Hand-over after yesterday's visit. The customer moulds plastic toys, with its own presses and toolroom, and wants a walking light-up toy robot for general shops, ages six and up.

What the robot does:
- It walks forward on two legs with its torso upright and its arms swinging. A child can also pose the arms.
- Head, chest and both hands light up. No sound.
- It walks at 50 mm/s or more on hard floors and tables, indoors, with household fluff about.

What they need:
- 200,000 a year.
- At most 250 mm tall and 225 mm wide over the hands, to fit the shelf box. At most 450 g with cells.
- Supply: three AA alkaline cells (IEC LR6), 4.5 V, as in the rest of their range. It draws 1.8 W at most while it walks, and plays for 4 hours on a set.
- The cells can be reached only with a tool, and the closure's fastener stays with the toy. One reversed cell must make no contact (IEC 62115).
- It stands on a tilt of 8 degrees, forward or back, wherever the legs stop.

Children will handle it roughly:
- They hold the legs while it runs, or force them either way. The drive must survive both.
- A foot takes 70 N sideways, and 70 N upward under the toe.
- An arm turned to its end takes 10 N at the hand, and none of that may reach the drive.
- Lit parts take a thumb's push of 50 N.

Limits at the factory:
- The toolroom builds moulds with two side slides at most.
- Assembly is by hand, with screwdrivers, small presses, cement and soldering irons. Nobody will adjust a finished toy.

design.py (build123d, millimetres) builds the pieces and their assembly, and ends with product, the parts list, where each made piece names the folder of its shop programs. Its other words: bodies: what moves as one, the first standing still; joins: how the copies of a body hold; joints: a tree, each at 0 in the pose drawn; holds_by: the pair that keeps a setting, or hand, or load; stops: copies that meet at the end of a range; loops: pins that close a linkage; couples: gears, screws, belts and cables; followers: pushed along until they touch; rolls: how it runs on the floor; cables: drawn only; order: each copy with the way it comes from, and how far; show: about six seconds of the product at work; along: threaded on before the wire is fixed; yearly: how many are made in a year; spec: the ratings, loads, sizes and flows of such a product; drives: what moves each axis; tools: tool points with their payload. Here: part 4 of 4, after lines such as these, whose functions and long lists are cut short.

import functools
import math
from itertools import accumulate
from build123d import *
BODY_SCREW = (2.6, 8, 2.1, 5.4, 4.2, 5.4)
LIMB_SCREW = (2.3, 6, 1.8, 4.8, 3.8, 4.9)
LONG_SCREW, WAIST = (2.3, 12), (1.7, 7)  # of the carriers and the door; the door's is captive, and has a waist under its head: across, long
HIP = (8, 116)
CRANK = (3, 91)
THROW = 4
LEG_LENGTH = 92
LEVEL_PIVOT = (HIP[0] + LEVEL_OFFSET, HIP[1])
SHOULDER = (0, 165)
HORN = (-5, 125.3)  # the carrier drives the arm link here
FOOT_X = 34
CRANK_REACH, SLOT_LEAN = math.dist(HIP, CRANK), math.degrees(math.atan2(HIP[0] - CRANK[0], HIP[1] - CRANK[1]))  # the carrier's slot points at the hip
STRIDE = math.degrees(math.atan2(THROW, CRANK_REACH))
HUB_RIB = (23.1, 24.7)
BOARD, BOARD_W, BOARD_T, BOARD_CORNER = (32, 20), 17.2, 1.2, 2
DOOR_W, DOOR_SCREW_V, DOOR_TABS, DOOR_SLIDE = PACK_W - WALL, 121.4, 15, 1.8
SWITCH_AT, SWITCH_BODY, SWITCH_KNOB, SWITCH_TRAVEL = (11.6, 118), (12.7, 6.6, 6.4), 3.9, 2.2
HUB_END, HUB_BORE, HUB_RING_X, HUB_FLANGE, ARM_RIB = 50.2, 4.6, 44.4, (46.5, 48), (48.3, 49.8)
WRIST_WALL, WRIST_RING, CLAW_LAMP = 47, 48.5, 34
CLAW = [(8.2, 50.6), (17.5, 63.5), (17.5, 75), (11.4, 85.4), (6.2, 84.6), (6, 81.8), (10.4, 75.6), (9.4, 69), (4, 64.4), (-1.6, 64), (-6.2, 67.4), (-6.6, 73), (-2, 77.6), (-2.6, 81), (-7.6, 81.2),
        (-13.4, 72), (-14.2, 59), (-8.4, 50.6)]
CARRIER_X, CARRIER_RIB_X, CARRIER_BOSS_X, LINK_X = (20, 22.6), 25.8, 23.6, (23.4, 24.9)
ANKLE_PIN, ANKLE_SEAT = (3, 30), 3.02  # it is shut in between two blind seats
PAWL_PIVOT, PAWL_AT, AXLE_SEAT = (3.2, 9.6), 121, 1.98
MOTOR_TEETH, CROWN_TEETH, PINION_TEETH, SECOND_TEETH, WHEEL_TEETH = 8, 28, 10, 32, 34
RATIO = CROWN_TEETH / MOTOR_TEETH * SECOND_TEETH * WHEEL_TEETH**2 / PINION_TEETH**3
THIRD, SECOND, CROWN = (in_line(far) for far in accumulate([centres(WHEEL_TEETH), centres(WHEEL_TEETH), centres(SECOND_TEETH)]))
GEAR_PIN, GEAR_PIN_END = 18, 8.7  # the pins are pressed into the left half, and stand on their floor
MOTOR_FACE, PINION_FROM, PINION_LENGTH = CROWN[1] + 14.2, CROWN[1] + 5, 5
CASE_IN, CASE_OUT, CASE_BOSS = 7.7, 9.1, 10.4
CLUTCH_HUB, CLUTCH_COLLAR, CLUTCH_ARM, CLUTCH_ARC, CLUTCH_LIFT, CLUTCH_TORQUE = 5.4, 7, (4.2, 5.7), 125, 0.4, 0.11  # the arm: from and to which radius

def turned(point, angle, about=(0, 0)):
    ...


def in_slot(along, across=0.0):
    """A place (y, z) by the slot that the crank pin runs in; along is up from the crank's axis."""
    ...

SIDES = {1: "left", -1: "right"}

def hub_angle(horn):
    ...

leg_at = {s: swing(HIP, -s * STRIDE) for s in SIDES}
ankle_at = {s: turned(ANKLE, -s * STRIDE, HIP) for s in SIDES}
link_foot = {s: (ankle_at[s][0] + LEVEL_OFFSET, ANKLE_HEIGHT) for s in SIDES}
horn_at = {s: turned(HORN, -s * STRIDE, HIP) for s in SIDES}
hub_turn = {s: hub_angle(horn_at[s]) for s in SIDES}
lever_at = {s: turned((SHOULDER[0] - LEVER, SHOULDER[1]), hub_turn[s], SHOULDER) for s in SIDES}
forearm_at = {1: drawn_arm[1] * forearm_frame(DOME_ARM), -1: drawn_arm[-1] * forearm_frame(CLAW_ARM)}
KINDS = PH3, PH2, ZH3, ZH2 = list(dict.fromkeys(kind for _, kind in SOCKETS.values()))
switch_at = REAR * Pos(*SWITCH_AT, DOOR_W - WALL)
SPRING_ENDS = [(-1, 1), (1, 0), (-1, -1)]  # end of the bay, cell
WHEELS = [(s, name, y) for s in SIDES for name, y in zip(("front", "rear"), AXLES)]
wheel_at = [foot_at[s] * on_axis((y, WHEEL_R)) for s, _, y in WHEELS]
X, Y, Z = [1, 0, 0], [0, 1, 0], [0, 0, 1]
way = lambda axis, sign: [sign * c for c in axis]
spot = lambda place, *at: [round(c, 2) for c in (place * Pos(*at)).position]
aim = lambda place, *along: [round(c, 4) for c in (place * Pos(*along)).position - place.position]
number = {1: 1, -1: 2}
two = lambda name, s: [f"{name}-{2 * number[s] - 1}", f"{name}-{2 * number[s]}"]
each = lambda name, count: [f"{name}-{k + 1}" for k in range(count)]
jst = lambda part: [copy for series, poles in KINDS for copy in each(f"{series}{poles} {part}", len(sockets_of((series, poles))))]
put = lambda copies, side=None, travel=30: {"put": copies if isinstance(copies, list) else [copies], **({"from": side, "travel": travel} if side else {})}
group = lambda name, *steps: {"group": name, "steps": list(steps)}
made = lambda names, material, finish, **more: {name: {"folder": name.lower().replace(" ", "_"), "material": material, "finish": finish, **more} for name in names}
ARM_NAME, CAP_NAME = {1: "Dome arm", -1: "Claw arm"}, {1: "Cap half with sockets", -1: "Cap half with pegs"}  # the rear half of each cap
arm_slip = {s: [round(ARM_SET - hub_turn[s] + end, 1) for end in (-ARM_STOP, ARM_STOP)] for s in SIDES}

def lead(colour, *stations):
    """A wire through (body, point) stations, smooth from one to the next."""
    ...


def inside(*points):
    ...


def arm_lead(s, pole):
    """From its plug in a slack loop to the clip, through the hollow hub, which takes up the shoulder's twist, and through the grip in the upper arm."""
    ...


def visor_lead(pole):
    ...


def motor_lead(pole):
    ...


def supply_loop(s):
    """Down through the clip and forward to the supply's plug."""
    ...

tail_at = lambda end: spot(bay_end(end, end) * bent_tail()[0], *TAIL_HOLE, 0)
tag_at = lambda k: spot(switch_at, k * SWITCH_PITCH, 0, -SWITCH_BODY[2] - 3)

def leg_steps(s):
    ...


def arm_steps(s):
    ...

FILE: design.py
def side_bodies(s):
    n, side, name = number[s], SIDES[s], SIDES[s].title()
    hand = ["Dome-1", "Dome board-1", "Red lamp-2", "Green lamp-3", "Blue lamp-1"] if s > 0 else ["Red lamp-1"]
    return {
        f"{side} leg": [f"{name} leg outer-1", f"{name} leg inner-1", f"{name} leg carrier-1", f"Ankle pin-{n}", *two("Leg screw", s), f"Carrier screw-{n}"],
        f"{side} foot": [f"Shoe-{n}", f"Sole-{n}", two("Link pin", s)[0], *two("Axle", s), *two("Pawl pin", s), *two("Sole screw", s)],
        f"{side} levelling link": [f"Levelling link-{n}"],
        f"{side} arm link": [f"Arm link-{n}"],
        f"{side} hub": [f"Shoulder hub-{n}", f"Friction ring-{n}"],
        f"{side} arm": [f"{ARM_NAME[s]} front-1", f"{ARM_NAME[s]} rear-1", *two("Arm screw", s), *hand],
    }


def hinge(name, on, moves, at, axis=X, **more):
    return {"name": name, "type": "hinge", "on": on, "moves": moves, "at": list(at), "axis": axis, **more}


def side_joints(s):
    n, side, most = number[s], SIDES[s], math.degrees(math.asin(THROW / CRANK_REACH))
    hip = [s * STRIDE - most, s * STRIDE + most]
    hub = [hub_angle(turned(HORN, end, HIP)) - hub_turn[s] for end in (-most, most)]
    x = lambda span: s * sum(span) / 2
    return [
        hinge(f"{side} hip", "frame", f"{side} leg", (x(CARRIER_X), *HIP), range=hip),
        hinge(f"{side} ankle", f"{side} leg", f"{side} foot", (s * FOOT_X, *ankle_at[s]), range=[-hip[1], -hip[0]]),
        hinge(f"{side} link pivot", "frame", f"{side} levelling link", (x(LINK_X), *LEVEL_PIVOT), range=hip),
        hinge(f"{side} horn", f"{side} leg", f"{side} arm link", (x(CARRIER_X), *horn_at[s])),
        hinge(f"{side} shoulder", "frame", f"{side} hub", (x(HUB_RIB), *SHOULDER), range=hub),
        hinge(f"{side} arm slip", f"{side} hub", f"{side} arm", (s * HUB_RING_X, *SHOULDER), range=arm_slip[s], holds_by=[f"Friction ring-{n}", f"{ARM_NAME[s]} front-1"]),
    ]


def side_loops(s):
    side = SIDES[s]
    return [
        {"type": "slot", "between": [f"{side} leg", "crank"], "at": [s * sum(CARRIER_X) / 2, *in_slot(0, -s * THROW)], "axis": X, "along": aim(leg_at[s] * Rot(-SLOT_LEAN, 0, 0), 0, 0, 1)},
        {"between": [f"{side} levelling link", f"{side} foot"], "at": [s * sum(LINK_X) / 2, *link_foot[s]], "axis": X},
        {"between": [f"{side} arm link", f"{side} hub"], "at": [s * sum(CARRIER_X) / 2, *lever_at[s]], "axis": X},
    ]


def side_joins(s):
    """Every made pin that is pressed in is knurled."""
    n, case = number[s], f"Gear case {SIDES[s]}-1"
    pairs = [(f"Crank-{n}", "Crankshaft-1"), (f"Hip pin-{n}", case), *zip(two("Link pin", s), (f"Shoe-{n}", case)),
             *[(pin, f"Sole-{n}") for pin in two("Axle", s) + two("Pawl pin", s)], *zip(two("Tyre", s), two("Ratchet wheel", s)), *zip(two("Wheel spring", s), two("Ratchet wheel", s))]
    return [[a, b, "press"] for a, b in pairs] + [[f"Cap half with pegs-{n}", f"Cap half with sockets-{n}", "glue"]]


MOTOR = "130-size brushed DC motor 3-6 V 0.3 A, 9000 rpm at 0.8 mN m, knurled 2 mm shaft"
SWITCH = "slide switch SS-12D10 2 A"
JST = {"PH": {"socket": "JST PH socket B{0}B-PH-K-S, {0} poles, 2 A", "plug": "JST PH plug PHR-{0} with crimp contacts, keyed, 2 A"},
       "ZH": {"socket": "JST ZH socket B{0}B-ZR, {0} poles, 1 A", "plug": "JST ZH plug ZHR-{0} with crimp contacts, keyed, 1 A"}}
LAMP = "5 mm self-flashing LED {} 20 mA"
STEP = 4 * LEG_LENGTH * math.sin(math.radians(STRIDE))  # the way that one turn of the crank walks

product = {
    "name": "Walking light-up toy robot",
    "yearly": 200000,
    "pieces": {
        **made(["Torso front", "Torso rear", "Cell door", "Helmet front", "Helmet rear", "Dome arm front", "Dome arm rear", "Claw arm front", "Claw arm rear",
                "Left leg outer", "Left leg inner", "Right leg outer", "Right leg inner", "Sole"], "ABS", "#f4f2ec plastic"),
        **made(["Cap half with pegs", "Cap half with sockets", "Shoe", "Gear case left", "Gear case right"], "ABS", "#1b1b1d plastic"),
        **made(["Left leg carrier", "Right leg carrier"], "PA6-GF30", "#1b1b1d plastic"),
        **made(["Levelling link"], "steel DC01", "blackened steel"),
        **made(["Chest lens", "Visor"], "PS", "translucent #0b7a2c plastic"),
        **made(["Claw front", "Claw rear"], "ABS", "translucent #0b7a2c plastic"),
        **made(["Dome"], "PS", "clear"),
        **made(["Motor pinion", "Crown gear", "Second gear", "Third gear", "Output gear", "Clutch hub", "Crank", "Arm link", "Shoulder hub", "Ratchet wheel", "Pawl"], "acetal (POM)", "white plastic"),
        **made(["Tyre"], "rubber NR", "black rubber"),
        **made(["Crankshaft"], "bolt steel 23MnB4", "nickel"),
        **made(["Hip pin"], "cold-heading steel C10C", "nickel"),
        **{name: {"folder": "axle", "material": "cold-heading steel C10C", "finish": "nickel"} for name in ("Axle", "Pawl pin")},
        **made(["Link pin"], "cold-heading steel C10C", "blackened steel"),
        **made(["End contact", "Bridge contact"], "steel DC01", "nickel", set=True),
        **made(["Cell spring", "Wheel spring"], "spring steel", "nickel"),
        **made(["Main board", "Dome board"], "FR4", "green plastic"),
        "Motor": {"bought": MOTOR, "material": "steel", "finish": "zinc steel", "grams": 16.2},
        "Motor rotor": {"bought": MOTOR, "material": "steel", "finish": "steel", "grams": 0.8},
        "Motor capacitor": {"bought": "ceramic disc capacitor 100 nF 50 V", "material": "ceramic", "finish": "orange paint", "grams": 0.2},
        "Switch": {"bought": SWITCH, "material": "steel", "finish": "nickel", "grams": 1.2},
        "Switch knob": {"bought": SWITCH, "material": "PA6", "finish": "black plastic", "grams": 0.2},
        **{f"{series}{poles} {part}": {"bought": name.format(poles), "material": "PA6", "finish": "white plastic", "grams": 0.1} for series, poles in KINDS for part, name in JST[series].items()},
        **{f"{colour.title()} lamp": {"bought": LAMP.format(colour), "material": "epoxy", "finish": f"clear {colour} plastic", "grams": 0.3} for colour in ("red", "green", "blue")},
        "Cell": {"bought": "CELL AA", "grams": 23},
        "Friction ring": {"bought": "ORING 8x1.5"},
        "Gear pin": {"bought": f"ISO2338 2x{GEAR_PIN}"},
        "Ankle pin": {"bought": "ISO2338 {}x{}".format(*ANKLE_PIN)},
        "Torso screw": {"bought": "TAPPING {}x{}".format(*BODY_SCREW)},
        **{f"{name} screw": {"bought": "TAPPING {}x{}".format(*LIMB_SCREW)} for name in ("Helmet", "Arm", "Leg", "Sole", "Case")},
        "Carrier screw": {"bought": "TAPPING {}x{}".format(*LONG_SCREW)},
        "Door screw": {"bought": "captive pan-head tapping screw {} x {} with a waist of {} x {}".format(*LONG_SCREW, *WAIST), "material": "steel", "finish": "zinc steel", "grams": 0.4,
                       "threads": [{"male": True, "d": LONG_SCREW[0], "pitch": -1, "from": [0, 0, -WAIST[1]], "to": [0, 0, -LONG_SCREW[1]]}]},
    },
    "bodies": {
        "frame": ["Torso rear-1"],
        "crank": ["Crankshaft-1", "Clutch hub-1", "Output gear-1", "Crank-1", "Crank-2"],
        "third gear": ["Third gear-1"],
        "second gear": ["Second gear-1"],
        "crown gear": ["Crown gear-1"],
        "rotor": ["Motor rotor-1", "Motor pinion-1"],
        **side_bodies(1), **side_bodies(-1),
        "claw": ["Claw front-1", "Claw rear-1", "Friction ring-3"],
        **{f"{SIDES[s]} {end} wheel": [f"Ratchet wheel-{k}", f"Tyre-{k}", f"Wheel spring-{k}"] for k, (s, end, _) in enumerate(WHEELS, 1)},
        **{f"{SIDES[s]} {end} pawl": [f"Pawl-{k}"] for k, (s, end, _) in enumerate(WHEELS, 1)},
        "knob": ["Switch knob-1"],
    },
    "joins": [
        *side_joins(1), *side_joins(-1),
        *[[pin, "Gear case left-1", "press"] for pin in each("Gear pin", 3)], ["Motor pinion-1", "Motor rotor-1", "press"], ["Claw front-1", "Claw rear-1", "glue"], ["Visor-1", "Helmet front-1", "glue"],
        ["Chest lens-1", "Torso front-1", "glue"], ["Green lamp-2", "Helmet rear-1", "glue"], ["Switch-1", "Torso rear-1", "glue"],
        ["Motor capacitor-1", "Motor-1", "solder"], ["Green lamp-1", "Main board-1", "solder"], *[[lamp, "Dome board-1", "solder"] for lamp in ("Red lamp-2", "Green lamp-3", "Blue lamp-1")],
        *[[socket, "Main board-1", "solder"] for socket in jst("socket")], *[[*both, "press"] for both in zip(jst("plug"), jst("socket"))],
        ["Cell spring-1", "Bridge contact-2", "solder"], ["Cell spring-2", "Bridge contact-1", "solder"], ["Cell spring-3", "End contact-2", "solder"],
    ],
    "joints": [
        hinge("crank", "frame", "crank", (0, *CRANK)),
        hinge("third gear", "frame", "third gear", (0, *THIRD)),
        hinge("second gear", "frame", "second gear", (0, *SECOND)),
        hinge("crown gear", "frame", "crown gear", (0, *CROWN)),
        hinge("rotor", "frame", "rotor", (0, CROWN[0], MOTOR_FACE), Z),
        *side_joints(1), *side_joints(-1),
        hinge("wrist", "right arm", "claw", spot(forearm_at[-1], 0, -WRIST_RING, 0), aim(forearm_at[-1], 0, -1, 0), holds_by=["Friction ring-3", "Claw arm front-1"]),
        *[hinge(f"{SIDES[s]} {end} wheel", f"{SIDES[s]} foot", f"{SIDES[s]} {end} wheel", spot(place, 0, 0, 0)) for (s, end, _), place in zip(WHEELS, wheel_at)],
        *[hinge(f"{SIDES[s]} {end} pawl", f"{SIDES[s]} foot", f"{SIDES[s]} {end} pawl", spot(place, *PAWL_PIVOT, 0), range=[-14, 1]) for (s, end, _), place in zip(WHEELS, wheel_at)],
        {"name": "switch", "type": "slide", "on": "frame", "moves": "knob", "at": spot(switch_at, 0, 0, 0), "axis": way(X, -1), "range": [0, SWITCH_TRAVEL], "holds_by": ["Switch knob-1", "Switch-1"]},
    ],
    "stops": [
        *[{"joint": f"{SIDES[s]} arm slip", "at": end, "between": [f"{ARM_NAME[s]} {half}-1", f"{CAP_NAME[s * behind]}-{number[s]}"]}
          for s in SIDES for end, half, behind in zip(arm_slip[s], ("rear", "front"), (1, -1))],
        *[{"joint": "switch", "at": end, "between": ["Switch knob-1", "Switch-1"]} for end in (0, SWITCH_TRAVEL)],
    ],
    "loops": side_loops(1) + side_loops(-1),
    "couples": [
        {"follows": "third gear", "drive": "crank", "ratio": -WHEEL_TEETH / PINION_TEETH, "between": ["Third gear-1", "Output gear-1"]},
        {"follows": "second gear", "drive": "third gear", "ratio": -WHEEL_TEETH / PINION_TEETH, "between": ["Second gear-1", "Third gear-1"]},
        {"follows": "crown gear", "drive": "second gear", "ratio": -SECOND_TEETH / PINION_TEETH, "between": ["Crown gear-1", "Second gear-1"]},
        {"follows": "rotor", "drive": "crown gear", "ratio": -CROWN_TEETH / MOTOR_TEETH, "between": ["Motor pinion-1", "Crown gear-1"]},
    ],
    "followers": [{"joint": f"{SIDES[s]} {end} pawl", "between": [f"Pawl-{k}", f"Ratchet wheel-{k}"], "toward": 1} for k, (s, end, _) in enumerate(WHEELS, 1)],
    "rolls": {"along": way(Y, -1), "wheels": [[f"{SIDES[s]} {end} wheel", f"Tyre-{k}"] for k, (s, end, _) in enumerate(WHEELS, 1)]},
    # 0.8 mN m (2.6 stalled) at 9000 rpm, through 129.5 : 1 at 65 %, with gears, cranks and pivots greased. It is the only drive: arm slip and wrist are posed by hand.
    # The peak is the clutch's: held legs make it click at half the motor's stall torque of 0.22 N m, and the motor runs on.
    "drives": [{"joint": "crank", "by": ["Motor-1", "Motor rotor-1"], "rated": round(0.0008 * RATIO * 0.65, 3), "peak": CLUTCH_TORQUE, "speed": round(9000 * 6 / RATIO)}],
    "tools": [{"on": "Claw front-1", "at": spot(forearm_at[-1], 0, -CLAW[3][1], 0), "payload_kg": 0}],  # the claw is rigid and carries nothing
    # One rail: three AA cells in series, 4.5 V, 0.4 A running and 0.95 A at the start, through the 2 A slide switch (the only stop) and plug 1 (PH, 3 poles) to the main board.
    # Motor, plug 2 (PH, 2 poles): 0.3 A running, 0.46 A at most while the clutch slips, 0.75 to 0.87 A locked; its own resettable fuse holds 0.35 A and trips by 0.7 A.
    # Lamps, 0.09 A in all, behind a second one of 0.2 A. Chest lamp: on the main board. Dome lamps, 45 mA: plug 3 (ZH, 3 poles), through the left hub.
    # Visor and claw lamps, 15 mA each: by their resistors on the main board and plugs 4 and 5 (ZH, 2 poles), through the neck and the right hub. No brake, encoder, sensor or fan.
    "cables": [
        lead("red", *inside(tail_at(1), [-27, 4.6, 155.5], [-24, 6, 142], [-17.6, 7.6, 128], [-16.8, 8.4, 123.6], [-16.4, 12.6, 120.6], tag_at(1))),
        lead("red", *inside(tag_at(0), [-12.4, 12.6, 120.6], [-14.2, 8.6, 123.4], [-15.2, 7.6, 128], [-17.5, 6, 137], *supply_loop(-1))),
        lead("black", *inside(tail_at(-1), [24, 4.6, 139.5], *supply_loop(1))),
        *[route(pole) for route in (motor_lead, visor_lead) for pole in (1, -1)],
        *[arm_lead(s, pole) for s in SIDES for pole in (1, -1)],
    ],
    # Each lead comes with its plug crimped on. Its bare ends are passed through the hub and soldered at the bench, with their arm, motor, lamp or contact; the chest carries no wire.
    "order": [
        put("Torso rear-1"), put(["Switch-1", "Switch knob-1"], way(Y, -1), 40),
        *[step for k, plate in enumerate(["Bridge contact-2", "Bridge contact-1", "End contact-2"], 1)
          for step in (group(f"spring {k}", put(plate), put(f"Cell spring-{k}", way(X, SPRING_ENDS[k - 1][0]), 10)), put(f"@spring {k}", Y, 25))],
        put("End contact-1", Y, 25),
        group("walker", put("Gear case left-1"), put(each("Gear pin", 3), way(X, -1)), group("shaft", put("Crank-1"), put("Crankshaft-1", way(X, -1), 15)), put("@shaft", X, 40),
              put("Crown gear-1", way(X, -1)), put("Second gear-1", way(X, -1)),
              group("clutch", put("Output gear-1"), put("Clutch hub-1", X, 15)), put("@clutch", way(X, -1)), put("Third gear-1", way(X, -1)),
              group("motor", put(["Motor-1", "Motor rotor-1"]), put("Motor pinion-1", way(Z, -1), 10), put("Motor capacitor-1", Z, 10)), put("@motor", way(X, -1)),
              put("Gear case right-1", way(X, -1)), put(each("Case screw", 3), way(X, -1), 15), put("Crank-2", way(X, -1), 15),
              *[step for s in SIDES for step in (leg_steps(s), put(f"@{SIDES[s]} leg", way(X, s), 40), put([f"Hip pin-{number[s]}", two("Link pin", s)[1]], way(X, s), 25))]),
        put("@walker", way(Y, -1), 90),
        *[step for s in SIDES for step in (arm_steps(s), put(f"@{SIDES[s]} arm", way(Y, -1), 70), {"put": [f"Arm link-{number[s]}"], "path": [[-3.4 * s, 0, 0], [0, -50, 0]]})],
        group("board", put("Main board-1"), put(["Green lamp-1", *jst("socket")], way(Y, -1), 10)), {"put": ["@board"], "path": [[BOARD[0] / 2 + CASE_OUT + 1, 0, 0], [0, -50, 0]]},
        group("back of head", put("Helmet rear-1"), put("Green lamp-2", way(Y, -1), 15)), put("@back of head", Y, 45), put(jst("plug"), way(Y, -1), 15),
        group("chest", put("Torso front-1"), put("Chest lens-1", Y, 45)), put("@chest", way(Y, -1), 70), put(each("Torso screw", 6), Y, 35),
        group("face", put("Helmet front-1"), put("Visor-1", Y, 25)), put("@face", way(Y, -1), 45), put(each("Helmet screw", 2), Y, 25),
        *[put(cell, Y, 25) for cell in each("Cell", 3)], {"put": ["Cell door-1"], "path": [[0, 0, -DOOR_SLIDE], [0, 20, 0]]}, put("Door screw-1", Y, 16),
    ],
    "show": [
        {"move": {"switch": SWITCH_TRAVEL}, "seconds": 0.4},
        {"light": True, "seconds": 0.4},
        {"move": {"crank": 4 * 360, "roll": round(4 * STEP)}, "seconds": 3.5, "steady": True},
        {"move": {**{f"{SIDES[s]} arm slip": arm_slip[s][0] for s in SIDES}, "wrist": 90}, "seconds": 0.9},
        {"move": {"right arm slip": 0, "left arm slip": 0, "wrist": 0}, "seconds": 0.8},
    ],
    "spec": {"size": [200, None, 220], "grams": 385, "volts": 4.5, "watts": 1.8, "run_hours": 4},
}
